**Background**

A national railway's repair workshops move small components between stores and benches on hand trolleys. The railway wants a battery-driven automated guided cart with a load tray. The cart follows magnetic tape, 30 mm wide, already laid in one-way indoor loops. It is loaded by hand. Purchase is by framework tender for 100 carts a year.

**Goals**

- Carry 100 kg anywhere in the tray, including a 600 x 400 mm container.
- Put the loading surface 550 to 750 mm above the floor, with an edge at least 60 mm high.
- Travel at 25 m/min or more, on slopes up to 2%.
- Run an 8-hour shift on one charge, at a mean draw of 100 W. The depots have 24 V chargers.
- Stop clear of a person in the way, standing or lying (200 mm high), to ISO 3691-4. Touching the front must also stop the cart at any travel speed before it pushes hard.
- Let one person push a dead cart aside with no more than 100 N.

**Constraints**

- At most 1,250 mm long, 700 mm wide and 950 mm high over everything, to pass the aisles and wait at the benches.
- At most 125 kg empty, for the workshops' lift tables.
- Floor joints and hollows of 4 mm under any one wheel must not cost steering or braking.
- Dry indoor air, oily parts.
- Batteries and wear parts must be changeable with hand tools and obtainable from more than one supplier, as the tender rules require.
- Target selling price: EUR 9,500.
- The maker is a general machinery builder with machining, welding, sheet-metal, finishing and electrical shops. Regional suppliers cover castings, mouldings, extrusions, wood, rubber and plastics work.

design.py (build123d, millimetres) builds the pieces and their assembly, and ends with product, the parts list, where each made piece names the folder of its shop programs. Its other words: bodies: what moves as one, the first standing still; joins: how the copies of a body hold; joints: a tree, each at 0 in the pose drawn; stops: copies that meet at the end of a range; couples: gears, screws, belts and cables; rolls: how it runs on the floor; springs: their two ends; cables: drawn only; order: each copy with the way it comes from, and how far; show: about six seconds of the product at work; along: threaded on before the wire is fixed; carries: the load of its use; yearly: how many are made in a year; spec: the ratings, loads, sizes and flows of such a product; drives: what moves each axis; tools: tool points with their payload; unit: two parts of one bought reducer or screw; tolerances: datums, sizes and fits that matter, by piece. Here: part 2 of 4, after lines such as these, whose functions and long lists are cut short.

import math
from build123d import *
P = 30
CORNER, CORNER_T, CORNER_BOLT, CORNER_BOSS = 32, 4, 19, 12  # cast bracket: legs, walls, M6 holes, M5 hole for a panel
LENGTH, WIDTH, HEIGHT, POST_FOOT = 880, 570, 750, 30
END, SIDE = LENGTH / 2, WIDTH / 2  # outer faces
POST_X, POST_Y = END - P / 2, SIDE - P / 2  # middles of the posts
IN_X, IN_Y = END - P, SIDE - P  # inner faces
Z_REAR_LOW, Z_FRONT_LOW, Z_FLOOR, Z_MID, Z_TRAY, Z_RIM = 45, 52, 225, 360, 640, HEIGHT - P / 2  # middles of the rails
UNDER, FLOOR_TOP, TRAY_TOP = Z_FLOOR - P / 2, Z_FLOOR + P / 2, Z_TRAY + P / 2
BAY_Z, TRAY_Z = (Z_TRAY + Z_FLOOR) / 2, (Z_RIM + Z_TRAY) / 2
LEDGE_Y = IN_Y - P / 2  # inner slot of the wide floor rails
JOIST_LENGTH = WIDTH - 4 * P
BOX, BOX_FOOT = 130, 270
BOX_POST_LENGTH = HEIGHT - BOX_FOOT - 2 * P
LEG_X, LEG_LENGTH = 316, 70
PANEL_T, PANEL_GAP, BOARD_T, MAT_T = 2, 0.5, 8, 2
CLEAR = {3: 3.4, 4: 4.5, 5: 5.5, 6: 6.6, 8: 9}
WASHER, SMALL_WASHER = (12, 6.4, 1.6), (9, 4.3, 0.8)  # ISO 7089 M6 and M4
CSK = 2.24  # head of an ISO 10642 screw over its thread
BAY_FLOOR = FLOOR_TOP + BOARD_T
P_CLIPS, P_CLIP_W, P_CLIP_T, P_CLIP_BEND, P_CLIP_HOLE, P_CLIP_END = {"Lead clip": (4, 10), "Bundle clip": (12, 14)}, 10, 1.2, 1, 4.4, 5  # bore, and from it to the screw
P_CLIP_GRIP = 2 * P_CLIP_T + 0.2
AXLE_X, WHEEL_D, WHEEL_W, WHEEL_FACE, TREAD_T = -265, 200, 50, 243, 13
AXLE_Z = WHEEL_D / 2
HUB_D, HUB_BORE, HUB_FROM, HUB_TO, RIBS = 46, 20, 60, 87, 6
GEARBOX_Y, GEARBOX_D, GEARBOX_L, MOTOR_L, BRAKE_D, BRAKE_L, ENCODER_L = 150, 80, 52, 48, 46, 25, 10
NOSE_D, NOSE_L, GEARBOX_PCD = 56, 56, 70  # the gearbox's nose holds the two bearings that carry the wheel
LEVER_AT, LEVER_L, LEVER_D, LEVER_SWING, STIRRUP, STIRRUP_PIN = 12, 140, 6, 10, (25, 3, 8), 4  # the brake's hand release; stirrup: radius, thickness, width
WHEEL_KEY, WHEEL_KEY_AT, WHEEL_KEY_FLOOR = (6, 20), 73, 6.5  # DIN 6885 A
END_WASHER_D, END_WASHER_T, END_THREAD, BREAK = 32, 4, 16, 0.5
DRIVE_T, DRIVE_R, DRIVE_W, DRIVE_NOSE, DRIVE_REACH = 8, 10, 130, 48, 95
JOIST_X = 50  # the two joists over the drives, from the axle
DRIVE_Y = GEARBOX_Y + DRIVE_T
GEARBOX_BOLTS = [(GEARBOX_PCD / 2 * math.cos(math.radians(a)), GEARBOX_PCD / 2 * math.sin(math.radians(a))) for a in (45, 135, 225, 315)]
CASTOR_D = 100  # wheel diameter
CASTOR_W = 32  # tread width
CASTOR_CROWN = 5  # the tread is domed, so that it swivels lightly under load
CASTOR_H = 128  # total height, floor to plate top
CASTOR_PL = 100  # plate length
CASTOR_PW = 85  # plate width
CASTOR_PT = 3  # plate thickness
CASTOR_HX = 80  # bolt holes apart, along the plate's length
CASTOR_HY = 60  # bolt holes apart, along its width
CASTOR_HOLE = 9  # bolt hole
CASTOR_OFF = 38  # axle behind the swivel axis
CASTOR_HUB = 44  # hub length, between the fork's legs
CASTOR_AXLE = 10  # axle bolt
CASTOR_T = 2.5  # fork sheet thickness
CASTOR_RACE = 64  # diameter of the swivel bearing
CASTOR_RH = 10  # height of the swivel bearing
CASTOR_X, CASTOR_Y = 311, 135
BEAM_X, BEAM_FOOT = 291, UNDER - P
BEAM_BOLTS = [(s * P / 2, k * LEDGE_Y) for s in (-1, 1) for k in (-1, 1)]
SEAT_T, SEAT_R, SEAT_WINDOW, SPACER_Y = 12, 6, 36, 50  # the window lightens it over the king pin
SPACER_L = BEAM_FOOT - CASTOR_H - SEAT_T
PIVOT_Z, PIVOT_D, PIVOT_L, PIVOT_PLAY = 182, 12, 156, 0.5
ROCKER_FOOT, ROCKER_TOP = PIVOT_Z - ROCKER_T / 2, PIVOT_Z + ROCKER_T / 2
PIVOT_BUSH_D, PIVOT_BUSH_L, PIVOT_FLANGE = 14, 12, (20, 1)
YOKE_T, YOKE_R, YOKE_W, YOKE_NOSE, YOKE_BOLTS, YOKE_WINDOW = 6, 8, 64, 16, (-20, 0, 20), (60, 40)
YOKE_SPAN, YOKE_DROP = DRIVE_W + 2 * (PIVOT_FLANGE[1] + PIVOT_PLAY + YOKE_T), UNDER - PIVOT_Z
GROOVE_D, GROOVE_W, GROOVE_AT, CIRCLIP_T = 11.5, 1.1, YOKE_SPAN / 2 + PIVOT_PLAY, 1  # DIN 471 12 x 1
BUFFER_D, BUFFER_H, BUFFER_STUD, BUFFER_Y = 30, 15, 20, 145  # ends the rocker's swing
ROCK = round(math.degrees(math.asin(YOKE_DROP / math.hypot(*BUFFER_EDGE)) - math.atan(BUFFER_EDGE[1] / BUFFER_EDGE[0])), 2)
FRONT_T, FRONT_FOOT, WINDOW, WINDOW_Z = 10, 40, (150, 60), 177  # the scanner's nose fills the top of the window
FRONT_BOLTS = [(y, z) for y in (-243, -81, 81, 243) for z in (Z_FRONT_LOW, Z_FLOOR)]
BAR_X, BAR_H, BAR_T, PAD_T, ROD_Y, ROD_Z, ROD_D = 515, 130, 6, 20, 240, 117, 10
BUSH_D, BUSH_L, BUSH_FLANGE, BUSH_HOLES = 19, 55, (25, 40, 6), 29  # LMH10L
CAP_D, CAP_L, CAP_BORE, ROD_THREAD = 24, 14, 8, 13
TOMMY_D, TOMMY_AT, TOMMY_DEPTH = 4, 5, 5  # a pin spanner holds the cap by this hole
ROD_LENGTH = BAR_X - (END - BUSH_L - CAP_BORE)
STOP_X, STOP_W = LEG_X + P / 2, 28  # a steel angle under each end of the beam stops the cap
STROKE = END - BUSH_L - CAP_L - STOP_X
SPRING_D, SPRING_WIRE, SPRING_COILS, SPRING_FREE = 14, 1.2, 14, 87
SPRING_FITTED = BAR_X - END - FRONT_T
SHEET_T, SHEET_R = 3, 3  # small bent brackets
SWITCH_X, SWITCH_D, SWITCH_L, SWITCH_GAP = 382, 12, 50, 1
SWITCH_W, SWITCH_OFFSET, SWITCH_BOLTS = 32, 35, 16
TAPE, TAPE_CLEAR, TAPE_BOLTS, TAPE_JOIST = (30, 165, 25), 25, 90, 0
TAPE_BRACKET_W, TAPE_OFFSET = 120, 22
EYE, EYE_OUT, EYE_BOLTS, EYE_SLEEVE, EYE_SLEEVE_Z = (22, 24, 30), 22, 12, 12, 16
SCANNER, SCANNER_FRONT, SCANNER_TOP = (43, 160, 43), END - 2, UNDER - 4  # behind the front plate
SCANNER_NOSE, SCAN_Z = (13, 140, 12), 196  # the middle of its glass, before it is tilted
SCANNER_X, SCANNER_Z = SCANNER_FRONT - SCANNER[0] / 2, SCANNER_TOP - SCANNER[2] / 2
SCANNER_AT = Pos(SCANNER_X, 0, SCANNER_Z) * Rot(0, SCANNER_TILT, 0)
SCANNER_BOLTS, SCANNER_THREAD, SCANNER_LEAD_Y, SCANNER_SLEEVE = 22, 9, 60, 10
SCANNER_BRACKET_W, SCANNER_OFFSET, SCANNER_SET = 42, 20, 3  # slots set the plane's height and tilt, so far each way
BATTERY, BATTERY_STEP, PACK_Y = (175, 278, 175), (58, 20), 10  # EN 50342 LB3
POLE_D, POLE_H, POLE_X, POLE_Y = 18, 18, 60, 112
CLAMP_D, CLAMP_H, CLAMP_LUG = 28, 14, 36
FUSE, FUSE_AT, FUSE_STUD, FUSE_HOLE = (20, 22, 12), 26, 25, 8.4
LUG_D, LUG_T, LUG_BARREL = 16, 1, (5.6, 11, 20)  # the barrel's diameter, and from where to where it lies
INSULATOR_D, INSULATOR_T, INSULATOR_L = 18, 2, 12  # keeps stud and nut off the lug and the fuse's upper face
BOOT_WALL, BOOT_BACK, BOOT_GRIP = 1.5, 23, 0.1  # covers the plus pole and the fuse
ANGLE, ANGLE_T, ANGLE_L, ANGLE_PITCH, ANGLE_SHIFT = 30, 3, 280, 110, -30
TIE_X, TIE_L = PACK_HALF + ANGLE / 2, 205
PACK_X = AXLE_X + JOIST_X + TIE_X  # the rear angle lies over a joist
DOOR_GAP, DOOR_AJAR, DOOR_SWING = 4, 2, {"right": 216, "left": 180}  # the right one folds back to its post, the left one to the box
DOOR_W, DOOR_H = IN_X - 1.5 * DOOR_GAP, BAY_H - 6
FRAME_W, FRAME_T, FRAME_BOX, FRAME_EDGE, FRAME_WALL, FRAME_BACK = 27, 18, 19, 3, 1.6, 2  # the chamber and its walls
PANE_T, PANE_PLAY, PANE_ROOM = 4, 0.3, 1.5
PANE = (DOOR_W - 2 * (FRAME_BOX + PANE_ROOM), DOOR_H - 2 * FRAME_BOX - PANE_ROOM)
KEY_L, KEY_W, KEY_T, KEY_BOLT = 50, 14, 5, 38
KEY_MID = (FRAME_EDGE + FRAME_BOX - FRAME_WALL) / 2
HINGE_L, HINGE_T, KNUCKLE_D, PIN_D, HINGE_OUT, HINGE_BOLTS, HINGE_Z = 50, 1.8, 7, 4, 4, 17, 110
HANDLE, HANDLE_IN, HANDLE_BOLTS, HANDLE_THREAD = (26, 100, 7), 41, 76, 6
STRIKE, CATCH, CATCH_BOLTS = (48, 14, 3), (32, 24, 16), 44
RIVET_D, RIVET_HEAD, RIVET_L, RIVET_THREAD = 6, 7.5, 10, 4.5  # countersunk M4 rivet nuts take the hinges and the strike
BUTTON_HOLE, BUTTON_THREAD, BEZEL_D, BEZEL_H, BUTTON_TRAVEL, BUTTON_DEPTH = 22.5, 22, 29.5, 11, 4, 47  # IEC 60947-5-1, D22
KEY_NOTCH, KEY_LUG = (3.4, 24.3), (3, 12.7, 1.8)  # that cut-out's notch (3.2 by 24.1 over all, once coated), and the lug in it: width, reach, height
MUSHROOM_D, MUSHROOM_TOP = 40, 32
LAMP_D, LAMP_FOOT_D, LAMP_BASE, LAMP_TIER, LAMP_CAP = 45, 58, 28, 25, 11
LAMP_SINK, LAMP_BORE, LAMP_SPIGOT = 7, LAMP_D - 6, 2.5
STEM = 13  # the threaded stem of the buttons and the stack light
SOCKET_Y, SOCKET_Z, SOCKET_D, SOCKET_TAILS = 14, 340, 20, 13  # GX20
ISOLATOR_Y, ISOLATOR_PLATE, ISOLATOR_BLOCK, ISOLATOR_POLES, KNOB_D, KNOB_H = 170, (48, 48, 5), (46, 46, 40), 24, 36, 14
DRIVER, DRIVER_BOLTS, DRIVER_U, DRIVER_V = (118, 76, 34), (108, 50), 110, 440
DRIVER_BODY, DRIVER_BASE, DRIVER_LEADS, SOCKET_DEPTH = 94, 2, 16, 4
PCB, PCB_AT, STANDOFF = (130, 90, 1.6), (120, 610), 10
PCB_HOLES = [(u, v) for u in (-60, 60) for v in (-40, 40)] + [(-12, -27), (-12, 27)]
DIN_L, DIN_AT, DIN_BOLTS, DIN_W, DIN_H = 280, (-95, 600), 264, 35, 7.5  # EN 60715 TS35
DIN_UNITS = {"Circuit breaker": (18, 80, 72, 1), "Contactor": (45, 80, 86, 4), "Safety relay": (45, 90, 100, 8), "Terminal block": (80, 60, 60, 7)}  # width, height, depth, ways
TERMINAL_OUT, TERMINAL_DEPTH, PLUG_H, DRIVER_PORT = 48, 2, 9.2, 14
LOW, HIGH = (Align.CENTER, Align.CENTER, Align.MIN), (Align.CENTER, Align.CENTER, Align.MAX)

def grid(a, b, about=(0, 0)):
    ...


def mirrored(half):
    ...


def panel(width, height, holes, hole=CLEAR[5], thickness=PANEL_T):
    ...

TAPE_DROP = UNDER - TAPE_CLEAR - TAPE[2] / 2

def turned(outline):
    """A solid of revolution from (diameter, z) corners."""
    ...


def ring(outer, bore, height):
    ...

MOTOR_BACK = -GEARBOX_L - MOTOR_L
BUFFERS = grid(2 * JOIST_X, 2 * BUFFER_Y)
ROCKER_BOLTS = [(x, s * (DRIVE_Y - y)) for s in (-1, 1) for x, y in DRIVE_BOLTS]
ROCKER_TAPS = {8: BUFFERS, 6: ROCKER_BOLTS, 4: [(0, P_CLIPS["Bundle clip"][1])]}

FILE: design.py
def make_pivot_bush():
    across, thick = PIVOT_FLANGE
    return turned([(PIVOT_D + 0.02, thick), (across, thick), (across, 0), (PIVOT_BUSH_D, 0), (PIVOT_BUSH_D, thick + 0.6 - PIVOT_BUSH_L), (PIVOT_BUSH_D - 0.4, thick - PIVOT_BUSH_L), (PIVOT_D + 0.02, thick - PIVOT_BUSH_L)])


PIVOT_FIT = PIVOT_D - 0.03


def make_pivot_pin():
    with BuildPart() as pin:
        Cylinder(PIVOT_FIT / 2, PIVOT_L)
        chamfer(pin.edges().filter_by(GeomType.CIRCLE), BREAK)
        with Locations(Pos(0, 0, GROOVE_AT), Rot(180, 0, 0) * Pos(0, 0, GROOVE_AT)):
            add(ring(PIVOT_D + 1, GROOVE_D, GROOVE_W), mode=Mode.SUBTRACT)
    return pin.part


def make_pivot_circlip():  # DIN 471 12 x 1
    with BuildPart() as clip:
        with BuildSketch():
            with Locations((0, 0.4)):
                Circle(GROOVE_D / 2 + 1.4)
            with Locations((-3.4, -6.5), (3.4, -6.5)):
                Circle(1.7)
                Circle(0.85, mode=Mode.SUBTRACT)
            Circle(GROOVE_D / 2, mode=Mode.SUBTRACT)
            Rectangle(3.6, GROOVE_D, align=(Align.CENTER, Align.MAX), mode=Mode.SUBTRACT)
        extrude(amount=CIRCLIP_T)
    return clip.part


def make_rocker_buffer():
    return turned([(0, -BUFFER_STUD), (7, -BUFFER_STUD), (8, BREAK - BUFFER_STUD), (8, 0), (BUFFER_D, 0), (BUFFER_D, BUFFER_H), (0, BUFFER_H)])


SEAT_BOLTS, SEAT_TAPS = grid(P, 2 * SPACER_Y, (BEAM_X - CASTOR_X, 0)), grid(CASTOR_HX, CASTOR_HY)


def make_castor_seat():  # the swivel lies on z
    rear, shoulder, wing = BEAM_X - CASTOR_X - P, BEAM_X - CASTOR_X + P, SPACER_Y + P / 2
    with BuildPart() as seat:
        with BuildSketch() as outline:
            Polygon((CASTOR_PL / 2, 0), (CASTOR_PL / 2, CASTOR_PW / 2), (shoulder, wing), (rear, wing), (rear, 0), align=None)
            mirror(about=Plane.XZ)
            fillet(outline.vertices(), SEAT_R)
            Circle(SEAT_WINDOW / 2, mode=Mode.SUBTRACT)
        extrude(amount=SEAT_T)
        with Locations(*SEAT_BOLTS):
            Hole(CLEAR[6] / 2)
        with Locations(*SEAT_TAPS):
            Hole(4)  # M8
    return seat.part


def make_castor_plate():
    with BuildPart() as plate:
        with Locations((0, 0, -CASTOR_PT / 2)):
            Box(CASTOR_PL, CASTOR_PW, CASTOR_PT)
        fillet(plate.edges().filter_by(Axis.Z), 2.5 * CASTOR_PT)
        with GridLocations(CASTOR_HX, CASTOR_HY, 2, 2):
            Hole(CASTOR_HOLE / 2)
        with Locations((0, 0, -CASTOR_PT)):  # upper ball race
            Cone(0.36 * CASTOR_RACE, 0.46 * CASTOR_RACE, 0.45 * CASTOR_RH, rotation=(180, 0, 0), align=(Align.CENTER, Align.CENTER, Align.MIN))
        floor = CASTOR_PT + CASTOR_RH + CASTOR_T
        with Locations((0, 0, -floor / 2 - 0.2)):  # king pin, riveted under the fork
            Cylinder(CASTOR_AXLE / 2 + 1, floor + 0.4 - CASTOR_PT)
        with Locations((0, 0, -floor - 0.2)):
            Cone(0.8 * CASTOR_AXLE + 1, 0.6 * CASTOR_AXLE, 0.3 * CASTOR_AXLE, rotation=(180, 0, 0), align=(Align.CENTER, Align.CENTER, Align.MIN))
        Cylinder(0.8 * CASTOR_AXLE, CASTOR_PT, mode=Mode.SUBTRACT)  # the pin's head lies sunk in the plate
    return plate.part


def make_castor_fork():
    top, axle = -CASTOR_PT - CASTOR_RH, CASTOR_D / 2 - CASTOR_H
    with BuildPart() as fork:
        with BuildSketch(Plane.YZ):  # bent sheet: a crown and two legs
            with Locations((0, top - CASTOR_H)):
                RectangleRounded(CASTOR_HUB + 2 * CASTOR_T, 2 * CASTOR_H, 2.5 * CASTOR_T)
                RectangleRounded(CASTOR_HUB, 2 * CASTOR_H - 2 * CASTOR_T, 1.5 * CASTOR_T, mode=Mode.SUBTRACT)
        extrude(amount=2 * CASTOR_D, both=True)
        with BuildSketch(Plane.XZ):  # outline from the side
            with Locations((-CASTOR_OFF, axle)):
                Circle(1.3 * CASTOR_AXLE)
            with Locations((0, top - CASTOR_RH / 2)):
                Rectangle(CASTOR_RACE, CASTOR_RH)
            make_hull()
        extrude(amount=CASTOR_D, both=True, mode=Mode.INTERSECT)
        with Locations((0, 0, top)):  # lower ball race
            Cone(CASTOR_RACE / 2, 0.46 * CASTOR_RACE, 0.5 * CASTOR_RH, align=(Align.CENTER, Align.CENTER, Align.MIN))
        with Locations((0, 0, top)):
            Cylinder(CASTOR_AXLE / 2 + 1.1, 3 * CASTOR_RH, mode=Mode.SUBTRACT)
        with Locations(Location((-CASTOR_OFF, 0, axle), (90, 0, 0))):
            Cylinder(CASTOR_AXLE / 2, CASTOR_HUB + 2 * CASTOR_T + 1.6 * CASTOR_AXLE)
        for side in (-1, 1):  # bolt head and nut
            with BuildSketch(Plane((-CASTOR_OFF, side * (CASTOR_HUB / 2 + CASTOR_T), axle), (1, 0, 0), (0, side, 0))):
                RegularPolygon(0.8 * CASTOR_AXLE, 6, major_radius=False)
            extrude(amount=0.65 * CASTOR_AXLE)
    return fork.part


def make_castor_wheel():
    with BuildPart() as wheel:
        with BuildSketch(Plane.XY.offset(CASTOR_D / 2 - CASTOR_H)):
            with BuildLine():
                shoulder = CASTOR_D / 2 - CASTOR_CROWN - CASTOR_OFF
                Polyline((shoulder, CASTOR_W / 2), (-CASTOR_OFF, CASTOR_W / 2), (-CASTOR_OFF, -CASTOR_W / 2), (shoulder, -CASTOR_W / 2))
                ThreePointArc((shoulder, -CASTOR_W / 2), (shoulder + CASTOR_CROWN, 0), (shoulder, CASTOR_W / 2))
            make_face()
        revolve(axis=Axis((-CASTOR_OFF, 0, CASTOR_D / 2 - CASTOR_H), (0, 1, 0)))
        for side in (-1, 1):
            with Locations(Location((-CASTOR_OFF, side * CASTOR_W / 2, CASTOR_D / 2 - CASTOR_H), (90, 0, 0))):
                Cylinder(0.38 * CASTOR_D, 0.06 * CASTOR_W, mode=Mode.SUBTRACT)  # the rim lies in from the tread
                Cylinder(0.33 * CASTOR_D, 0.6 * CASTOR_W, mode=Mode.SUBTRACT)
        with Locations(Location((-CASTOR_OFF, 0, CASTOR_D / 2 - CASTOR_H), (90, 0, 0))):
            Cylinder(0.9 * CASTOR_AXLE + 2, CASTOR_HUB - 0.4)
            Cylinder(CASTOR_AXLE / 2 + 0.1, 2 * CASTOR_HUB, mode=Mode.SUBTRACT)
    return wheel.part


# ---------------------------------------------------------------- bumper

BUSH_BOLTS = [(y, ROD_Z + s * BUSH_HOLES / 2) for y in (-ROD_Y, ROD_Y) for s in (-1, 1)]
FRONT_Z = (FRONT_FOOT + FLOOR_TOP) / 2


def make_front_plate():
    with BuildPart() as plate:
        add(panel(2 * (IN_Y - PANEL_GAP), FLOOR_TOP - FRONT_FOOT, [(y, z - FRONT_Z) for y, z in FRONT_BOLTS], CLEAR[6], FRONT_T))
        with BuildSketch():
            with Locations((0, -FRONT_Z)):
                with Locations((0, WINDOW_Z)):
                    RectangleRounded(*WINDOW, 4)
                with Locations((-ROD_Y, ROD_Z), (ROD_Y, ROD_Z)):
                    Circle(ROD_D / 2 + 0.5)
                with Locations(*BUSH_BOLTS):
                    Circle(2)  # M4
        extrude(amount=FRONT_T, mode=Mode.SUBTRACT)
    return plate.part


def make_bumper_bar():
    with BuildPart() as bar:
        with BuildSketch():
            RectangleRounded(WIDTH, BAR_H, 2)
        extrude(amount=BAR_T)
        with Locations((-ROD_Y, 0, BAR_T), (ROD_Y, 0, BAR_T)):
            CounterSinkHole(CLEAR[5] / 2, 5 * CSK / 2, counter_sink_angle=90)
    return bar.part


def make_bumper_pad():
    with BuildPart() as pad:
        with BuildSketch():
            RectangleRounded(WIDTH, BAR_H, 2)
        extrude(amount=PAD_T)
    return pad.part


ROD_FIT = ROD_D - 0.02


def make_bumper_rod():
    with BuildPart() as rod:
        Cylinder(ROD_FIT / 2, ROD_LENGTH, align=LOW)
        chamfer(rod.edges().filter_by(GeomType.CIRCLE), BREAK)
        with Locations(Pos(0, 0, ROD_LENGTH), Rot(180, 0, 0)):
            Hole(2.5, ROD_THREAD)  # M5
    return rod.part


def make_rod_cap():
    with BuildPart() as cap:
        Cylinder(CAP_D / 2, CAP_L, align=LOW)
        chamfer(cap.edges().filter_by(GeomType.CIRCLE), BREAK)
        with Locations((0, 0, CAP_L)):
            Hole(ROD_D / 2 + 0.05, CAP_BORE)
        with Locations(Rot(180, 0, 0)):
            CounterSinkHole(CLEAR[5] / 2, 5 * CSK / 2, counter_sink_angle=90)
        with Locations(Pos(CAP_D / 2, 0, TOMMY_AT) * Rot(0, 90, 0)):
            add(turned([(0, 0), (TOMMY_D, 0), (TOMMY_D, 0.3 * TOMMY_D - TOMMY_DEPTH), (0, -TOMMY_DEPTH)]), mode=Mode.SUBTRACT)
    return cap.part


def make_bumper_spring():
    return ring(SPRING_D, SPRING_D - 2 * SPRING_WIRE, SPRING_FITTED)


def make_ball_bush():
    with BuildPart() as bush:
        with BuildSketch():
            Circle(BUSH_FLANGE[1] / 2)
            Rectangle(BUSH_FLANGE[1], BUSH_FLANGE[0], mode=Mode.INTERSECT)
        extrude(amount=BUSH_FLANGE[2])
        Cylinder(BUSH_D / 2, BUSH_L, align=LOW)
        Hole(ROD_D / 2 + 0.01)
        with Locations((-BUSH_HOLES / 2, 0), (BUSH_HOLES / 2, 0)):
            Hole(CLEAR[4] / 2)
    return bush.part


def make_bumper_switch():
    return turned([(0, 0), (SWITCH_D - 1, 0), (SWITCH_D, -BREAK), (SWITCH_D, 6 - SWITCH_L), (7, 6 - SWITCH_L), (6, -SWITCH_L), (0, -SWITCH_L)])


# ---------------------------------------------------------------- sensors

def make_tape_sensor():
    with BuildPart() as sensor:
        Box(TAPE[1], TAPE[2], TAPE[0], align=LOW)
        fillet(sensor.edges().filter_by(Axis.X), 2)
        with Locations(*[Pos(s * TAPE_BOLTS / 2, 0) * Rot(180, 0, 0) for s in (-1, 1)]):
            Hole(2.5, 10)  # M5
    return sensor.part


def make_safety_scanner():  # it looks along +x
    deep, wide, _ = SCANNER
    with BuildPart() as scanner:
        Box(*SCANNER)
        fillet(scanner.edges().filter_by(Axis.Z), 4)
        with Locations((deep / 2, 0, SCAN_Z - SCANNER_Z)):
            Box(*SCANNER_NOSE, align=(Align.MIN, Align.CENTER, Align.CENTER))
        with Locations(*[Pos(x, y, 0) * Rot(-90 if y > 0 else 90, 0, 0) for x, y in grid(SCANNER_BOLTS, wide)]):
            Hole(2.5, SCANNER_THREAD)  # M5
        with Locations(Pos(-deep / 2, SCANNER_LEAD_Y, 0) * Rot(0, -90, 0)):
            Cylinder(4, SCANNER_SLEEVE, align=LOW)
    return scanner.part


def make_obstacle_sensor():
    with BuildPart() as sensor:
        Box(*EYE, align=LOW)
        fillet(sensor.edges().group_by(Axis.Z)[-1] + sensor.edges().filter_by(Axis.Z), 5)
        with Locations(*[Pos(0, EYE[1] / 2, z) * Rot(-90, 0, 0) for z in (8, 19)]):
            Hole(4, 1)  # sender and receiver
        with Locations(*[Pos(s * EYE_BOLTS / 2, 0) * Rot(180, 0, 0) for s in (-1, 1)]):
            Hole(1.5, 7)  # M3
        with Locations(Pos(0, -EYE[1] / 2, EYE_SLEEVE_Z) * Rot(90, 0, 0)):
            Cylinder(3.5, EYE_SLEEVE, align=LOW)  # the cable's sleeve
    return sensor.part


# ---------------------------------------------------------------- batteries

POLE_FOOT = BATTERY[2] - BATTERY_STEP[1]


def make_battery():
    """The poles stand on a low step along the +x side."""
    with BuildPart() as battery:
        with BuildSketch():
            RectangleRounded(*BATTERY[:2], 5)
        extrude(amount=BATTERY[2])
        with Locations((BATTERY[0] / 2, 0, BATTERY[2])):
            Box(2 * BATTERY_STEP[0], BATTERY[1], 2 * BATTERY_STEP[1], mode=Mode.SUBTRACT)
        with Locations((0, 0, 82)):  # sunk panels between the ribs of the case
            with GridLocations(40, BATTERY[1], 4, 2):
                Box(34, 5, 96, mode=Mode.SUBTRACT)
            with GridLocations(BATTERY[0], 44, 2, 6):
                Box(5, 38, 96, mode=Mode.SUBTRACT)
        with Locations((POLE_X, -POLE_Y, POLE_FOOT), (POLE_X, POLE_Y, POLE_FOOT)):
            Cylinder(POLE_D / 2, POLE_H, align=LOW)
    return battery.part


def make_pole_clamp():
    with BuildPart() as clamp:
        Cylinder(CLAMP_D / 2, CLAMP_H, align=LOW)
        Box(CLAMP_LUG, 13, CLAMP_H, align=(Align.MIN, Align.CENTER, Align.MIN))
        with Locations((-CLAMP_D / 2 - 2, 0, CLAMP_H / 2)):
            Box(12, 14, CLAMP_H - 2)
            Box(2 * CLAMP_D / 3, 2, CLAMP_H, mode=Mode.SUBTRACT)
            Cylinder(3, 26, rotation=(90, 0, 0))  # the pinch bolt
        Hole(POLE_D / 2)
    return clamp.part


def make_fuse_clamp():
    with BuildPart() as clamp:
        add(make_pole_clamp())
        with Locations((FUSE_AT, 0, CLAMP_H)):
            Cylinder(3, FUSE_STUD, align=LOW)  # M6
    return clamp.part


def make_main_fuse():
    return panel(*FUSE[:2], [(0, 0)], FUSE_HOLE, FUSE[2])


def make_fuse_lug():
    across, start, end = LUG_BARREL
    with BuildPart() as lug:
        Cylinder(LUG_D / 2, LUG_T, align=LOW)
        Box(start + 2, across - 2, LUG_T, align=(Align.MIN, Align.CENTER, Align.MIN))
        Hole(FUSE_HOLE / 2)
        with Locations(Pos(start, 0, across / 2 + 0.1) * Rot(0, 90, 0)):
            Cylinder(across / 2, end - start, align=LOW)
    return lug.part


def make_fuse_insulator():
    return turned([(6.2, -INSULATOR_L), (FUSE_HOLE - 0.2, -INSULATOR_L), (FUSE_HOLE - 0.2, 0), (INSULATOR_D, 0), (INSULATOR_D, INSULATOR_T), (6.2, INSULATOR_T)])


def make_pole_cover():
    room = (BOOT_BACK + CLAMP_LUG + 1, CLAMP_D - 2 * BOOT_GRIP, CLAMP_H + FUSE_STUD)
    with BuildPart() as boot:
        with Locations((room[0] / 2 - BOOT_BACK, 0)):
            Box(room[0] + 2 * BOOT_WALL, room[1] + 2 * BOOT_WALL, room[2] + BOOT_WALL, align=LOW)
            fillet(boot.edges().group_by(Axis.Z)[-1] + boot.edges().filter_by(Axis.Z), BOOT_WALL)
            Box(*room, align=LOW, mode=Mode.SUBTRACT)
        with Locations((CLAMP_LUG, 0)):
            Box(10, 10, CLAMP_H + FUSE[2] + LUG_BARREL[0] + 2, align=LOW, mode=Mode.SUBTRACT)  # for the lead
    return boot.part


def angle_section():
    with BuildSketch() as section:
        Rectangle(ANGLE, ANGLE_T, align=Align.MIN)
        Rectangle(ANGLE_T, ANGLE, align=Align.MIN)
    return section.sketch


ANGLE_HOLES, CLAMP_BAR_HOLES, CLAMP_BAR_L = (-ANGLE_PITCH, 0, ANGLE_PITCH), (-TIE_X, TIE_X), 2 * TIE_X + 24
CLAMP_CLIPS, CLAMP_CLIP_Z = (-65, -165), 10  # two clips on the clamp's upright leg hold both battery leads


def drilled_angle(length, holes):
    with BuildPart() as angle:
        extrude(angle_section(), amount=length / 2, both=True)
        with Locations(*[Pos(ANGLE / 2, 0, z) * Rot(90, 0, 0) for z in holes]):
            Hole(CLEAR[6] / 2)
    return angle.part


def make_battery_angle():
    return drilled_angle(ANGLE_L, ANGLE_HOLES)


def make_battery_clamp():
    with BuildPart() as clamp:
        add(drilled_angle(CLAMP_BAR_L, CLAMP_BAR_HOLES))
        with Locations(*[Pos(0, CLAMP_CLIP_Z, z) * Rot(0, 90, 0) for z in CLAMP_CLIPS]):
            Hole(CLEAR[4] / 2)
    return clamp.part


# ---------------------------------------------------------------- doors

def door_section():
    """The outer edge on x = 0, the front on y = 0; a chamber for the corner keys and two lips for the pane."""
    with BuildSketch() as section:
        Rectangle(FRAME_BOX, FRAME_T, align=Align.MIN)
        with Locations((0, 0), (0, FRAME_WALL + PANE_T + 2 * PANE_PLAY)):
            Rectangle(FRAME_W, FRAME_WALL, align=Align.MIN)
        with Locations((FRAME_EDGE, FRAME_WALL)):
            Rectangle(FRAME_BOX - FRAME_WALL - FRAME_EDGE, FRAME_T - FRAME_WALL - FRAME_BACK, align=Align.MIN, mode=Mode.SUBTRACT)
    return section.sketch


def key_holes(length):
    return [KEY_BOLT - length / 2, length / 2 - KEY_BOLT]


def mitred(length):
    with BuildPart() as bar:
        extrude(door_section(), amount=length / 2, both=True)
        with BuildSketch(Plane.XZ):
            Polygon((-1, -length / 2 - 1), (FRAME_W + 1, FRAME_W + 1 - length / 2), (FRAME_W + 1, length / 2 - FRAME_W - 1), (-1, length / 2 + 1), align=None)
        extrude(amount=2 * FRAME_T, both=True, mode=Mode.INTERSECT)
        with Locations(*[Pos(KEY_MID, FRAME_T, z) * Rot(-90, 0, 0) for z in key_holes(length)]):
            Hole(CLEAR[4] / 2, FRAME_BACK)
    return bar.part


def make_door_bottom_rail():
    return mitred(DOOR_W)


def make_door_top_rail():
    with BuildPart() as rail:
        add(mitred(DOOR_W))
        with Locations(*[Pos(KEY_MID, FRAME_T, s * HINGE_BOLTS) * Rot(-90, 0, 0) for s in (-1, 1)]):
            CounterSinkHole(RIVET_D / 2, RIVET_HEAD / 2, FRAME_BACK, 90)  # for the strike
    return rail.part


def make_door_stile():
    return mitred(DOOR_H)


HINGE_HOLES = [z + s * HINGE_BOLTS for z in (-HINGE_Z, HINGE_Z) for s in (-1, 1)]


def make_door_hinge_stile():
    with BuildPart() as stile:
        add(mitred(DOOR_H))
        with Locations(*[Pos(0, FRAME_T / 2, z) * Rot(0, -90, 0) for z in HINGE_HOLES]):
            CounterSinkHole(RIVET_D / 2, RIVET_HEAD / 2, FRAME_EDGE, 90)
    return stile.part


KEY_TAPS = [(KEY_BOLT, KEY_MID), (KEY_MID, KEY_BOLT)]


def make_corner_key():
    edge = KEY_MID - KEY_W / 2
    with BuildPart() as key:
        with BuildSketch() as outline:
            with Locations((edge, edge)):
                Rectangle(KEY_L - edge, KEY_W, align=Align.MIN)
                Rectangle(KEY_W, KEY_L - edge, align=Align.MIN)
            fillet([v for v in outline.vertices() if max(v.X, v.Y) > KEY_L - 1], 2)
        extrude(amount=KEY_T)
        with Locations(*KEY_TAPS):
            Hole(2)  # M4
    return key.part


HANDLE_U = DOOR_W / 2 - HANDLE_IN


def make_pane():
    return panel(*PANE, [(HANDLE_U, -HANDLE_BOLTS / 2), (HANDLE_U, HANDLE_BOLTS / 2)], CLEAR[5], PANE_T)


def make_door_handle():
    with BuildPart() as handle:
        with BuildSketch():
            RectangleRounded(*HANDLE[:2], 3)
        extrude(amount=HANDLE[2])
        chamfer(handle.edges().group_by(Axis.Z)[-1], 1.5)
        with Locations((0, 8, HANDLE[2])):
            Cylinder(11, 5, align=LOW)
        with Locations((0, -26, HANDLE[2])):
            Cylinder(8, 3, align=LOW)
        with BuildSketch(Plane.YZ):  # the grip
            with Locations((8, HANDLE[2])):
                Ellipse(26, 20)
                Rectangle(60, 30, align=(Align.CENTER, Align.MIN), mode=Mode.INTERSECT)
        extrude(amount=3.5, both=True)
        with Locations(*[Pos(0, s * HANDLE_BOLTS / 2) * Rot(180, 0, 0) for s in (-1, 1)]):
            Hole(2, HANDLE_THREAD)  # M4
    return handle.part


def hinge_leaf(side, reach, hole_at, knuckles):
    """The pin lies on z, the leaf along +y on that side of it; knuckles are (from, to)."""
    face = side * DOOR_GAP / 2
    with BuildPart() as leaf:
        with Locations((face - side * HINGE_T / 2, HINGE_OUT, 0)):
            Box(HINGE_T, reach - HINGE_OUT, HINGE_L, align=(Align.CENTER, Align.MIN, Align.CENTER))
        for low, high in knuckles:
            with Locations((0, 0, low)):
                Cylinder(KNUCKLE_D / 2, high - low, align=LOW)
                with Locations((face - side * HINGE_T / 2, 0, 0)):
                    Box(HINGE_T, HINGE_OUT, high - low, align=(Align.CENTER, Align.MIN, Align.MIN))
        Hole(PIN_D / 2 + 0.05)
        with Locations(*[Pos(face - side * HINGE_T, hole_at, s * HINGE_BOLTS) * Rot(0, -90 * side, 0) for s in (-1, 1)]):
            CounterSinkHole(2.2, 4 * CSK / 2, HINGE_T + 1, 90)
    return leaf.part


def make_hinge_post_leaf():
    return hinge_leaf(1, HINGE_OUT + P / 2 + 8, HINGE_OUT + P / 2, [(-HINGE_L / 2, -HINGE_L / 4), (HINGE_L / 4, HINGE_L / 2)])


def make_hinge_door_leaf():
    return hinge_leaf(-1, HINGE_OUT + FRAME_T, HINGE_OUT + FRAME_T / 2, [(0.1 - HINGE_L / 4, HINGE_L / 4 - 0.1)])


def make_hinge_pin():
    return turned([(0, -HINGE_L), (PIN_D - 1, -HINGE_L), (PIN_D, BREAK - HINGE_L), (PIN_D, 0), (KNUCKLE_D, 0), (KNUCKLE_D - 1, 1.5), (0, 1.5)])


def make_rivet_nut():  # drawn before it is set
    return turned([(5.6, 0), (RIVET_HEAD, 0), (RIVET_D, (RIVET_D - RIVET_HEAD) / 2), (RIVET_D, BREAK - RIVET_L), (RIVET_D - 1, -RIVET_L), (4, -RIVET_L), (4, RIVET_THREAD - RIVET_L),
                   (4.6, RIVET_THREAD - RIVET_L), (4.6, -BREAK)])


def make_strike():
    with BuildPart() as strike:
        Box(*STRIKE, align=LOW)
        with Locations(*[(s * HINGE_BOLTS, 0, STRIKE[2]) for s in (-1, 1)]):
            CounterSinkHole(CLEAR[4] / 2, 4 * CSK / 2, counter_sink_angle=90)
    return strike.part


CATCH_DROP = Z_TRAY - (BAY_Z + DOOR_H / 2 - KEY_MID)
CATCH_REACH = P - FRAME_T - STRIKE[2]


def make_magnetic_catch():  # its lug lies on the rail's inner face at z = 0; the poles reach under the rail
    with BuildPart() as catch:
        with BuildSketch():
            with Locations((0, 10)):
                RectangleRounded(CATCH_BOLTS + 16, CATCH_DROP + CATCH[2] / 2 + 10, 3, align=(Align.CENTER, Align.MAX))
            with Locations((-CATCH_BOLTS / 2, 0), (CATCH_BOLTS / 2, 0)):
                Circle(CLEAR[5] / 2, mode=Mode.SUBTRACT)
        extrude(amount=3)
        with Locations((0, -CATCH_DROP, -CATCH_REACH)):
            Box(CATCH[0], CATCH[2], CATCH[1], align=LOW)
    return catch.part


# ---------------------------------------------------------------- controls and electrics

def keyed_stem():  # its lug lies in the panel's notch
    wide, reach, high = KEY_LUG
    with BuildPart() as stem:
        Cylinder(BUTTON_THREAD / 2, STEM, align=HIGH)
        Box(reach, wide, high, align=(Align.MIN, Align.CENTER, Align.MAX))
    return stem.part


def make_button_body():
    with BuildPart() as body:
        Cylinder(BEZEL_D / 2, BEZEL_H, align=LOW)
        fillet(body.edges().group_by(Axis.Z)[-1], 1.5)
        add(keyed_stem())
        with Locations((0, 0, BEZEL_H)):
            Hole(BUTTON_THREAD / 2 + 0.1, BUTTON_TRAVEL + 4)
    return body.part


def make_button_cap():
    with BuildPart() as cap:
        with Locations((0, 0, BEZEL_H - 4)):
            Cylinder(BUTTON_THREAD / 2, 8, align=LOW)
        fillet(cap.edges().group_by(Axis.Z)[-1], 1)
    return cap.part


def make_mushroom():
    with BuildPart() as head:
        add(turned([(0, BEZEL_H - 4), (BUTTON_THREAD, BEZEL_H - 4), (BUTTON_THREAD, MUSHROOM_TOP - 14), (MUSHROOM_D, MUSHROOM_TOP - 10), (MUSHROOM_D, MUSHROOM_TOP), (0, MUSHROOM_TOP)]))
        fillet(head.edges().group_by(Axis.Z)[-1], 6)
    return head.part


def make_button_nut():
    with BuildPart() as nut:
        Cylinder(BEZEL_D / 2, 6, align=LOW)
        with PolarLocations(BEZEL_D / 2, 6):
            Hole(1.5)
        Hole(BUTTON_THREAD / 2)
    return nut.part


def make_contact_block():
    with BuildPart() as block:
        with Locations((0, 0, -STEM)):
            Box(BEZEL_D, BEZEL_D, 6, align=HIGH)
            with GridLocations(10, 0, 2, 1):
                with Locations((0, 0, -6)):
                    Box(9.7, 38, BUTTON_DEPTH - 19, align=HIGH)
    return block.part


def lamp_spigot(z):  # centres the tier above
    return turned([(LAMP_BORE - 4, z - 2), (LAMP_BORE + 2, z - 2), (LAMP_BORE + 2, z), (LAMP_BORE - 0.1, z), (LAMP_BORE - 0.1, z + LAMP_SPIGOT), (LAMP_BORE - 4, z + LAMP_SPIGOT)])


def make_lamp_base():
    with BuildPart() as base:
        add(turned([(8, -STEM), (BUTTON_THREAD, -STEM), (BUTTON_THREAD, 0), (LAMP_FOOT_D, 0), (LAMP_FOOT_D, 9), (LAMP_D + 2, 13), (LAMP_D, LAMP_BASE), (0, LAMP_BASE), (0, 12), (8, 12)]))
        add(lamp_spigot(LAMP_BASE))
        with Locations((0, 0, LAMP_BASE)):
            Hole(1.5, 11)  # M3 for the screw that draws the tiers together
    return base.part


def make_lamp_lens():
    with BuildPart() as lens:
        Cylinder(LAMP_D / 2, LAMP_TIER, align=LOW)
        chamfer(lens.edges().filter_by(GeomType.CIRCLE), 0.8)
        Hole(LAMP_BORE / 2)
        add(lamp_spigot(LAMP_TIER))
    return lens.part


def make_lamp_cap():
    with BuildPart() as cap:
        Cylinder(LAMP_D / 2 + 0.5, LAMP_CAP, align=LOW)
        fillet(cap.edges().group_by(Axis.Z)[-1], 3)
        with Locations((0, 0, LAMP_CAP)):
            CounterBoreHole(CLEAR[3] / 2, 3.2, LAMP_SINK)
        Cylinder(LAMP_BORE / 2, LAMP_SPIGOT + 0.5, align=LOW, mode=Mode.SUBTRACT)
    return cap.part


def make_charge_socket():  # its flange lies behind the panel
    with BuildPart() as socket:
        add(turned([(0, -9), (SOCKET_D, -9), (SOCKET_D, -2.5), (24, -2.5), (24, 0), (SOCKET_D, 0), (SOCKET_D, 13), (17, 13), (17, 1), (14, 1), (14, 12), (0, 12)]))
        with GridLocations(6, 6, 2, 2):  # two for the charger, two that its plug bridges
            with Locations((0, 0, -9)):
                Cylinder(1.25, SOCKET_TAILS - 9, align=HIGH)  # solder tails
            with Locations((0, 0, 12)):
                Hole(1.25, 10)  # the live contacts lie sunk in the insert
    return socket.part


def make_isolator_body():
    with BuildPart() as body:
        Box(*ISOLATOR_PLATE, align=LOW)
        fillet(body.edges().filter_by(Axis.Z), 4)
        add(keyed_stem())
        with Locations((0, 0, ISOLATOR_PLATE[2])):
            Hole(4.05, STEM)
    return body.part


def make_isolator_knob():
    with BuildPart() as knob:
        with Locations((0, 0, ISOLATOR_PLATE[2])):
            Cylinder(KNOB_D / 2, 4, align=LOW)
            Box(10, KNOB_D - 2, KNOB_H, align=LOW)
            Cylinder(4, STEM - 1, align=HIGH)
        fillet(knob.edges().group_by(Axis.Z)[-1], 2)
    return knob.part


def make_isolator_contacts():
    with BuildPart() as block:
        with Locations((0, 0, -STEM)):
            Box(*ISOLATOR_BLOCK, align=HIGH)
        fillet(block.edges().filter_by(Axis.Z), 5)
        with Locations((0, 0, -STEM - ISOLATOR_BLOCK[2])):
            with GridLocations(ISOLATOR_POLES, 0, 2, 1):
                Box(8, 8, 2 * TERMINAL_DEPTH, mode=Mode.SUBTRACT)  # terminals
    return block.part


def make_motor_driver():
    with BuildPart() as driver:
        add(panel(*DRIVER[:2], grid(*DRIVER_BOLTS), CLEAR[4], DRIVER_BASE))
        Box(DRIVER_BODY, DRIVER[1], DRIVER[2], align=LOW)
        with Locations((0, 0, DRIVER[2])):
            with GridLocations(8, 0, 10, 1):
                Box(5, DRIVER[1], 16, mode=Mode.SUBTRACT)  # cooling fins
        with Locations((0, 0, DRIVER_PORT)):  # sockets: motor and encoder below, supply and RS-485 at the sides, RS-485 and the encoder's output on top
            with Locations(*grid(2 * DRIVER_LEADS, DRIVER[1])):
                Box(22, 2 * SOCKET_DEPTH, 11, mode=Mode.SUBTRACT)
            with Locations(*grid(DRIVER_BODY, 2 * DRIVER_LEADS)):
                Box(2 * SOCKET_DEPTH, 14, 11, mode=Mode.SUBTRACT)
    return driver.part


def make_controller_board():
    with BuildPart() as board:
        with BuildSketch():
            RectangleRounded(*PCB[:2], 2)
        extrude(amount=PCB[2])
        with Locations(*PCB_HOLES):
            Hole(1.6)
    return board.part

def make_standoff():
    with BuildPart() as standoff:
        with BuildSketch():
            RegularPolygon(2.75, 6, major_radius=False)
        extrude(amount=STANDOFF)
        Cylinder(1.5, 6, align=HIGH)
        with Locations((0, 0, STANDOFF)):
            Hole(1.5, 7)
    return standoff.part


def make_din_rail():
    with BuildPart() as rail:
        with BuildSketch(Plane.YZ):
            Polygon(*mirrored([(13.5, 0), (13.5, DIN_H - 1), (DIN_W / 2, DIN_H - 1), (DIN_W / 2, DIN_H), (12.5, DIN_H), (12.5, 1)]), align=None)
        extrude(amount=DIN_L / 2, both=True)
        with Locations((-DIN_BOLTS / 2, 0), (DIN_BOLTS / 2, 0)):
            Hole(CLEAR[4] / 2)
    return rail.part


def make_din_unit(name):
    width, height, depth, ways = DIN_UNITS[name]
    with BuildPart() as unit:
        with BuildSketch(Plane.YZ):
            Polygon(*mirrored([(DIN_W / 2, DIN_H), (DIN_W / 2, DIN_H - 1), (DIN_W / 2 - 1.5, DIN_H - 1), (DIN_W / 2 - 1.5, DIN_H - 4), (height / 2, DIN_H - 4), (height / 2, depth - 5),
                               (22, depth - 5), (22, depth)]), align=None)
        extrude(amount=width / 2, both=True)
        with Locations((0, 0, TERMINAL_OUT)):
            with GridLocations(width / ways, height, ways, 2):
                Box(min(8, width / ways - 0.6), 2 * TERMINAL_DEPTH, 8, mode=Mode.SUBTRACT)  # terminals
    return unit.part


# ---------------------------------------------------------------- standard fasteners

HEADS = {"ISO4762": {3: (5.5, 3), 4: (7, 4), 6: (10, 6)}, "ISO7380": {3: (5.7, 1.65), 4: (7.6, 2.2), 5: (9.5, 2.75), 6: (10.5, 3.3), 8: (14, 4.4)}, "ISO4017": {8: (13, 5.3)}}
HEX_KEYS = {3: 2, 4: 2.5, 5: 3, 6: 4, 8: 5}


def make_screw(kind, d, length):
    with BuildPart() as screw:
        Cylinder(d / 2, length, align=HIGH)
        chamfer(screw.edges().group_by(Axis.Z)[0], d / 10)
        across, high = HEADS[kind][d] if kind in HEADS else (d * CSK, 0)
        if kind == "ISO4762":
            Cylinder(across / 2, high, align=LOW)
            chamfer(screw.edges().group_by(Axis.Z)[-1], d / 12)
        elif kind == "ISO7380":
            with BuildSketch(Plane.XZ):
                with BuildLine():
                    Polyline((across / 4, high), (0, high), (0, 0), (across / 2, 0), (across / 2, high / 7))
                    RadiusArc((across / 2, high / 7), (across / 4, high), -across / 2)
                make_face()
            revolve(axis=Axis.Z)
        elif kind == "ISO10642":
            Cone(d / 2, across / 2, (across - d) / 2, align=HIGH)
        if kind == "ISO4017":
            with BuildSketch():
                RegularPolygon(across / 2, 6, major_radius=False)
            extrude(amount=high)
        else:
            with BuildSketch(Plane.XY.offset(high)):
                RegularPolygon((HEX_KEYS[d] + (kind == "ISO4762") * d / 6) / 2, 6, major_radius=False)
            extrude(amount=-0.4 * d, mode=Mode.SUBTRACT)
    return screw.part


def make_nut(d, flats, height):
    with BuildPart() as nut:
        with BuildSketch():
            RegularPolygon(flats / 2, 6, major_radius=False)
        extrude(amount=height)
        Hole(d / 2)
    return nut.part


def make_tie_rod():
    with BuildPart() as rod:
        Cylinder(3, TIE_L, align=HIGH)
    return rod.part


# ================================================================ where each copy stands, in the order of assembly

X, Y, Z = Vector(1, 0, 0), Vector(0, 1, 0), Vector(0, 0, 1)
SIDES = {"right": -1, "left": 1}
BRACKET_SCREW, DRIVE_SCREW, PLATE_SCREW, GEARBOX_SCREW, BEAM_SCREW, SEAT_SCREW, YOKE_SCREW, BUSH_SCREW, ROD_SCREW, CASTOR_BOLT, SCREW_M8, PANEL_SCREW = (
    f"{name} with thread lock" for name in ("Bracket screw", "Drive screw", "Plate screw", "Gearbox screw", "Beam screw", "Seat screw", "Yoke screw", "Bush screw", "Rod screw", "Castor bolt", "Screw M8", "Panel screw"))
SCANNER_SCREW = "Scanner screw with nylon patch"  # a liquid lock would crack the scanner's case
SCREWS = {BRACKET_SCREW: ("ISO4762", 6, 12), DRIVE_SCREW: ("ISO4762", 6, 20), PLATE_SCREW: ("ISO4762", 6, 18), GEARBOX_SCREW: ("ISO4762", 6, 20),
          BEAM_SCREW: ("ISO4762", 6, 45), SEAT_SCREW: ("ISO4762", 6, 60), YOKE_SCREW: ("ISO4762", 6, 14), BUSH_SCREW: ("ISO4762", 4, 12), SCANNER_SCREW: ("ISO7380", 5, 10),
          "Lamp screw": ("ISO4762", 3, 60), "Screw M3": ("ISO7380", 3, 8), "Screw M4": ("ISO7380", 4, 8), "Long screw M4": ("ISO7380", 4, 10), PANEL_SCREW: ("ISO7380", 5, 10),
          "Board screw": ("ISO7380", 6, 16), "Foot screw": ("ISO7380", 6, 18), "Angle screw": ("ISO7380", 6, 22), SCREW_M8: ("ISO7380", 8, 16), CASTOR_BOLT: ("ISO4017", 8, 16),
          "Hinge screw": ("ISO10642", 4, 10), "Door screw": ("ISO10642", 4, 12), ROD_SCREW: ("ISO10642", 5, 16), "Deck screw": ("ISO10642", 6, 16)}
PROFILES = {"Rear post": (HEIGHT - POST_FOOT, P), "Front post": (HEIGHT - POST_FOOT, P), "Side rail": (2 * IN_X, P), "Cross rail": (2 * IN_Y, P), "Floor rail": (2 * IN_X, 2 * P),
            "Floor joist": (JOIST_LENGTH, P), "Castor leg": (LEG_LENGTH, P), "Castor beam": (2 * IN_Y, 2 * P),
            "Box rail": (BOX, P), "Box post": (BOX_POST_LENGTH, P)}  # length, width
PLACES, BODIES, ORDER, JOINS, JOINTS, STOPS = {}, {"frame": []}, [], [], [], []
MEMBERS, SLOT_NUTS, HELD = [], [], {}


def at(point, z=Z, x=None):
    return Location(Plane(tuple(point), x_dir=None if x is None else tuple(x), z_dir=tuple(z)))


def place(piece, where, body="frame"):
    PLACES.setdefault(piece, []).append(where)
    BODIES.setdefault(body, []).append(copy := f"{piece}-{len(PLACES[piece])}")
    return copy


def put(steps, copies, way=None, travel=60):
    steps.append({"put": [copies] if isinstance(copies, str) else list(copies), **({} if way is None else {"from": [round(v, 4) for v in way], "travel": travel})})
    return copies


def aside(steps, name, way, travel=60):
    """Opens a group that is built aside and then put in from that way; gives its own list of steps."""
    steps.append({"group": name, "steps": (own := [])})
    put(steps, "@" + name, way, travel)
    return own


def drive_screws(steps, piece, points, out, body="frame", clear=2):
    return put(steps, [place(piece, at(p, out), body) for p in points], out, SCREWS[piece][2] + clear)


def slot_screws(steps, piece, points, out, grip, clear=2):
    """Screws through a thickness of grip into slot nuts, in the slots at these points of a profile's face."""
    SLOT_NUTS.extend((SCREWS[piece][1], Vector(p), out) for p in points)
    return drive_screws(steps, piece, [Vector(p) + out * grip for p in points], out, clear=clear)


def board_screws(points, out):
    """Screws with washers, through a board into the slots."""
    put(ORDER, [place("Washer M6", at(Vector(p) + out * BOARD_T, out)) for p in points], out, 20)
    slot_screws(ORDER, "Board screw", points, out, BOARD_T + WASHER[2])


def washer_screws(steps, points, out, body="frame"):
    put(steps, [place("Washer M4", at(p, out), body) for p in points], out, 20)
    drive_screws(steps, "Long screw M4", [Vector(p) + out * SMALL_WASHER[2] for p in points], out, body)


def p_clips(steps, run, piece, bolts, out, side, body="frame"):
    """P-clips on the face whose normal is out, their loops to that side of the screws; HELD keeps the loops' middles for this run of cable."""
    bore, reach = P_CLIPS[piece]
    feet = [Vector(bolt) + side * reach for bolt in bolts]
    put(steps, [place(piece, at(foot, out, -side), body) for foot in feet], out, 20)
    drive_screws(steps, "Long screw M4", [Vector(bolt) + out * P_CLIP_GRIP for bolt in bolts], out, body)
    HELD[run] = [foot + out * (bore / 2 + P_CLIP_T) for foot in feet]


def rail_clips(run, piece, bolts, out, side):
    SLOT_NUTS.extend((4, Vector(bolt), out) for bolt in bolts)
    p_clips(ORDER, run, piece, bolts, out, side)


def bracket(steps, corner, along, out):
    """A corner bracket on the face whose normal is out, screwed to it; gives the place of its other screw."""
    put(steps, place("Corner bracket", at(corner, out, along)), out, 40)
    slot_screws(steps, BRACKET_SCREW, [corner + along * CORNER_BOLT], out, CORNER_T, CORNER)
    return corner + out * CORNER_BOLT, along


def fasten(open_ends):
    for point, out in open_ends:
        slot_screws(ORDER, BRACKET_SCREW, [point], out, CORNER_T, CORNER)


def member(piece, middle, along, wide, way, brackets=(), shift=Vector()):
    """A profile with its nuts and, at (end, face), its brackets; gives the screws that are still to be driven into its neighbours."""
    length, width = PROFILES[piece]
    middle = Vector(middle)
    copy = place(piece, at(middle, along, wide))
    steps = aside(ORDER, copy.lower(), way, 80)
    put(steps, copy)
    put(steps, [], along, length + 20)
    MEMBERS.append((middle, along, wide, length, width, steps))
    return [bracket(steps, middle + shift + along * end * length / 2 + face * (width if abs(face.dot(wide)) > 0.5 else P) / 2, along * -end, face) for end, face in brackets]


def both(*faces):
    return [(end, face) for face in faces for end in (-1, 1)]


def cross_rail(x, z, way, *faces):
    return member("Cross rail", (x, 0, z), Y, X, way, both(*faces))


def lay_frame():
    post_z = (HEIGHT + POST_FOOT) / 2
    member("Rear post", (-POST_X, -POST_Y, post_z), Z, X, None)
    ends = cross_rail(-POST_X, Z_REAR_LOW, X, Z) + cross_rail(-POST_X, Z_FLOOR, X, -Z) + cross_rail(-POST_X, Z_MID, X, Z)
    member("Rear post", (-POST_X, POST_Y, post_z), Z, X, Y)
    fasten(ends)
    ends = member("Floor rail", (0, -IN_Y, Z_FLOOR), X, Y, -Y, both(-Z), Y * -P / 2) + member("Floor rail", (0, IN_Y, Z_FLOOR), X, Y, Y, both(-Z, Z), Y * P / 2)
    member("Front post", (POST_X, -POST_Y, post_z), Z, -Y, X)
    member("Front post", (POST_X, POST_Y, post_z), Z, X, X)
    fasten(ends)
    fasten(cross_rail(POST_X, Z_FLOOR, X, -Z, Z))
    fasten(cross_rail(POST_X, Z_FRONT_LOW, X, Z))
    for x, faces in ((AXLE_X - JOIST_X, (-X, X)), (AXLE_X + JOIST_X, (-X, X)), (TAPE_JOIST, (X,)), (PACK_X + TIE_X, (X,))):
        fasten(member("Floor joist", (x, 0, Z_FLOOR), Y, X, Z, both(*faces)))
    for side in SIDES.values():
        fasten(member("Castor leg", (LEG_X, side * POST_Y, UNDER - LEG_LENGTH / 2), Z, X, -Z, [(1, -X)]))
    member("Castor beam", (BEAM_X, 0, UNDER - P / 2), Y, X, -Z)
    put(ORDER, [place("Bumper stop", at((STOP_X, side * ROD_Y, BEAM_FOOT), -Z, -Y)) for side in SIDES.values()], -Z)
    slot_screws(ORDER, BEAM_SCREW, [(BEAM_X + x, y, UNDER) for x, y in BEAM_BOLTS], -Z, P + DRIVE_T)


def lay_clips():
    """The P-clips on the frame's lower profiles."""
    rail_clips("battery leads", "Bundle clip", [(-POST_X, -P_CLIPS["Bundle clip"][1], Z_MID - P / 2)], -Z, Y)
    for name, side in SIDES.items():
        rail_clips(f"{name} drive", "Bundle clip", [(-POST_X, side * (DRIVER_U + P_CLIPS["Bundle clip"][1]), UNDER)], -Z, Y * -side)
    rail_clips("tape", "Lead clip", [(x, -DRIVER_U, UNDER) for x in (AXLE_X - JOIST_X, AXLE_X + JOIST_X, TAPE_JOIST)], -Z, Y)
    rail_clips("right switch", "Lead clip", [(BEAM_X + P, y, UNDER - P / 2) for y in (140, 30, -80)], X, -Z)
    rail_clips("scanner", "Lead clip", [(BEAM_X + P, 115, UNDER - P / 2)], X, Z)
    rail_clips("right eye", "Lead clip", [(POST_X, y, FLOOR_TOP) for y in (130, 0, -130)], Z, X)


def lay_rocker():
    pivot = Vector(AXLE_X, 0, PIVOT_Z)
    put(ORDER, place("Rocker yoke", at((AXLE_X + YOKE_SPAN / 2, 0, UNDER), -Z, -Y)), -Z)
    slot_screws(ORDER, YOKE_SCREW, [(AXLE_X + s * JOIST_X, y, UNDER) for s in (-1, 1) for y in YOKE_BOLTS], -Z, YOKE_T)
    steps = aside(ORDER, "rocker", -Z, 80)
    rocker = put(steps, place("Rocker", Pos(AXLE_X, 0, ROCKER_FOOT), "rocker"))
    for way in (-X, X):
        JOINS.append([put(steps, place("Pivot bush", at(pivot + way * DRIVE_W / 2, way), "rocker"), way, 20), rocker, "press"])
    buffers = put(steps, [place("Rocker buffer", Pos(AXLE_X + x, y, ROCKER_TOP), "rocker") for x, y in BUFFERS], Z, 30)
    p_clips(steps, "rocker", "Bundle clip", [(AXLE_X + x, y, ROCKER_FOOT) for x, y in ROCKER_TAPS[4]], -Z, -Y, "rocker")
    JOINTS.append({"name": "rocker", "type": "hinge", "on": "frame", "moves": "rocker", "at": list(pivot), "axis": [1, 0, 0], "range": [-ROCK, ROCK], "holds_by": "load"})  # the floor sets it
    STOPS.extend({"joint": "rocker", "at": side * ROCK, "between": [buffer, "Floor joist-1"]} for buffer, side in zip(buffers, SIDES.values()))
    put(ORDER, place("Pivot pin", at(pivot, X)), -X, PIVOT_L + 10)
    for way in (-X, X):
        put(ORDER, place("Pivot circlip", at(pivot + way * GROOVE_AT, way)), way, 20)


def lay_castor(name, side):
    top = Vector(CASTOR_X, side * CASTOR_Y, CASTOR_H)
    axle = top + Vector(-CASTOR_OFF, 0, CASTOR_D / 2 - CASTOR_H)
    fork, wheel = f"{name} castor", f"{name} castor wheel"
    steps = aside(ORDER, f"{name} castor on its seat", -Z, 180)
    put(steps, place("Castor seat", Pos(top)))
    put(steps, [place("Castor plate", Pos(top)), place("Castor fork", Pos(top), fork), place("Castor wheel", Pos(top), wheel)], -Z)
    for s in (-1, 1):  # in from the side, past the axle's nut
        bolts = [place(CASTOR_BOLT, at(top + Vector(k * CASTOR_HX / 2, s * CASTOR_HY / 2, -CASTOR_PT), -Z)) for k in (-1, 1)]
        steps.append({"put": bolts, "path": [[0, 0, -SCREWS[CASTOR_BOLT][2] - 2], [0, s * 60, 0]]})
    put(steps, [place("Castor spacer", Pos(BEAM_X, top.Y + s * SPACER_Y, BEAM_FOOT - SPACER_L / 2)) for s in (-1, 1)], Z)
    slot_screws(ORDER, SEAT_SCREW, [(top.X + x, top.Y + y, BEAM_FOOT) for x, y in SEAT_BOLTS], -Z, SPACER_L + SEAT_T)
    JOINTS.append({"name": fork, "type": "hinge", "on": "frame", "moves": fork, "at": list(top), "axis": [0, 0, 1]})
    JOINTS.append({"name": wheel, "type": "hinge", "on": fork, "moves": wheel, "at": list(axle), "axis": [0, 1, 0]})


def lay_drive(name, side):
    out, wheel, rotor, release = Y * side, f"{name} wheel", f"{name} rotor", f"{name} brake release"
    face = Vector(AXLE_X, side * GEARBOX_Y, AXLE_Z)
    on = lambda z=0: at(face + out * z, out, X)
    steps = aside(ORDER, f"{name} drive", -Z, 220)
    *_, brake, lever = put(steps, [place("Gearbox housing", on(), "rocker"), place("Gearbox output", on(), wheel), place("Motor stator", on(), "rocker"), place("Motor rotor", on(), rotor),
                                   place("Motor encoder", on(), "rocker"), place("Motor brake", on(), "rocker"), place("Brake lever", on(MOTOR_BACK - LEVER_AT), release)])
    put(steps, place("Drive bracket", at((AXLE_X, side * DRIVE_Y, ROCKER_FOOT), -Z, out.cross(Z)), "rocker"), out, 100)
    drive_screws(steps, GEARBOX_SCREW, [(AXLE_X + x, side * DRIVE_Y, AXLE_Z + z) for x, z in GEARBOX_BOLTS], out, "rocker")
    put(steps, place("Wheel key", at(face + out * WHEEL_KEY_AT + X * WHEEL_KEY_FLOOR, X, out), wheel), X, 20)
    put(steps, [place("Wheel centre", on(), wheel), place("Wheel tread", on(), wheel)], out)
    put(steps, place("Wheel washer", on(HUB_TO), wheel), out, 20)
    drive_screws(steps, SCREW_M8, [face + out * (HUB_TO + END_WASHER_T)], out, wheel)
    drive_screws(ORDER, DRIVE_SCREW, [(AXLE_X + x, y, ROCKER_FOOT - DRIVE_T) for x, y in ROCKER_BOLTS if y * side > 0], -Z, "rocker")
    for body in (wheel, rotor):
        JOINTS.append({"name": body, "type": "hinge", "on": "rocker", "moves": body, "at": list(face + out * (NOSE_L / 2 if body == wheel else -GEARBOX_L)), "axis": [0, 1, 0]})
    JOINTS.append({"name": release, "type": "hinge", "on": "rocker", "moves": release, "at": list(face + out * (MOTOR_BACK - LEVER_AT)), "axis": [0, 0, side], "range": [0, LEVER_SWING],
                   "holds_by": [lever, brake]})  # the unit's own cam latches past its centre


def lay_bumper():
    for name, side in SIDES.items():
        out, corner = Y * side, Vector(SWITCH_X, side * (LEDGE_Y - SWITCH_OFFSET), UNDER)
        steps = aside(ORDER, f"{name} bumper switch", -Z, 120)
        put(steps, place("Switch bracket", at(corner, -Z, Z.cross(out))))
        put(steps, place("Bumper switch", at((SWITCH_X, side * (ROD_Y - CAP_D / 2 - SWITCH_GAP), ROD_Z), out)), -out)
        put(steps, place("Switch nut", at(Vector(SWITCH_X, corner.Y, ROD_Z) + out * SHEET_T, out)), out, 30)
        put(steps, place("Switch nut", at((SWITCH_X, corner.Y, ROD_Z), -out)), -out, 40)
        slot_screws(ORDER, PANEL_SCREW, [(SWITCH_X + s * SWITCH_BOLTS / 2, side * LEDGE_Y, UNDER) for s in (-1, 1)], -Z, SHEET_T)
    steps = aside(ORDER, "scanner", X)
    put(steps, place("Safety scanner", SCANNER_AT))
    for side in SIDES.values():
        out, cheek = Y * side, side * SCANNER[1] / 2
        put(steps, place("Scanner bracket", at((SCANNER_X, cheek, UNDER), -Z, Z.cross(out))), out)
        drive_screws(steps, SCANNER_SCREW, [(SCANNER_AT * Pos(s * SCANNER_BOLTS / 2, cheek + side * SHEET_T)).position for s in (-1, 1)], out)
        slot_screws(ORDER, PANEL_SCREW, [(POST_X, cheek + side * SCANNER_OFFSET, UNDER)], -Z, SHEET_T)
    rods = (-ROD_Y, ROD_Y)
    steps = aside(ORDER, "front plate", X, 120)
    put(steps, place("Front plate", at((END, 0, FRONT_Z), X, Y)))
    put(steps, [place("Ball bush", at((END, y, ROD_Z), -X, Z)) for y in rods], -X)
    drive_screws(steps, BUSH_SCREW, [(END - BUSH_FLANGE[2], y, z) for y, z in BUSH_BOLTS], -X)
    put(steps, [place("Bumper rod", at((BAR_X, y, ROD_Z), -X), "bumper") for y in rods], X, ROD_LENGTH)
    put(steps, [place("Rod cap", at((END - BUSH_L - CAP_L, side * ROD_Y, ROD_Z), X, Z + Y * side), "bumper") for side in SIDES.values()], -X, 20)
    drive_screws(steps, ROD_SCREW, [(END - BUSH_L - CAP_L, y, ROD_Z) for y in rods], -X, "bumper")
    slot_screws(ORDER, PLATE_SCREW, [(END, y, z) for y, z in FRONT_BOLTS], X, FRONT_T)  # before the bar covers the lower ones
    put(ORDER, [place("Bumper spring", at((END + FRONT_T, y, ROD_Z), X), "bumper") for y in rods], X, SPRING_FREE)
    bar = put(ORDER, place("Bumper bar", at((BAR_X, 0, ROD_Z), X, Y), "bumper"), X)
    drive_screws(ORDER, ROD_SCREW, [(BAR_X + BAR_T, y, ROD_Z) for y in rods], X, "bumper")
    JOINS.append([put(ORDER, place("Bumper pad", at((BAR_X + BAR_T, 0, ROD_Z), X, Y), "bumper"), X), bar, "glue"])
    JOINTS.append({"name": "bumper", "type": "slide", "on": "frame", "moves": "bumper", "at": [END, 0, ROD_Z], "axis": [-1, 0, 0], "range": [0, STROKE]})
    STOPS.extend([{"joint": "bumper", "at": 0, "between": ["Rod cap-1", "Ball bush-1"]}, {"joint": "bumper", "at": STROKE, "between": ["Rod cap-1", "Bumper stop-1"]}])


def lay_tape_sensor():
    x, z = TAPE_JOIST + TAPE_OFFSET, UNDER - TAPE_DROP
    steps = aside(ORDER, "tape sensor", -Z, 200)
    put(steps, place("Tape sensor bracket", at((x, 0, UNDER), -Z, -Y)))
    put(steps, place("Tape sensor", at((x, 0, z), X, Y)), X)
    drive_screws(steps, PANEL_SCREW, [(x - SHEET_T, s * TAPE_BOLTS / 2, z) for s in (-1, 1)], -X)
    slot_screws(ORDER, PANEL_SCREW, [(TAPE_JOIST, s * TAPE_BOLTS / 2, UNDER) for s in (-1, 1)], -Z, SHEET_T)


POLE_Z, POLE_SPREAD = BAY_FLOOR + POLE_FOOT + 2, BATTERY[0] / 2 - POLE_X
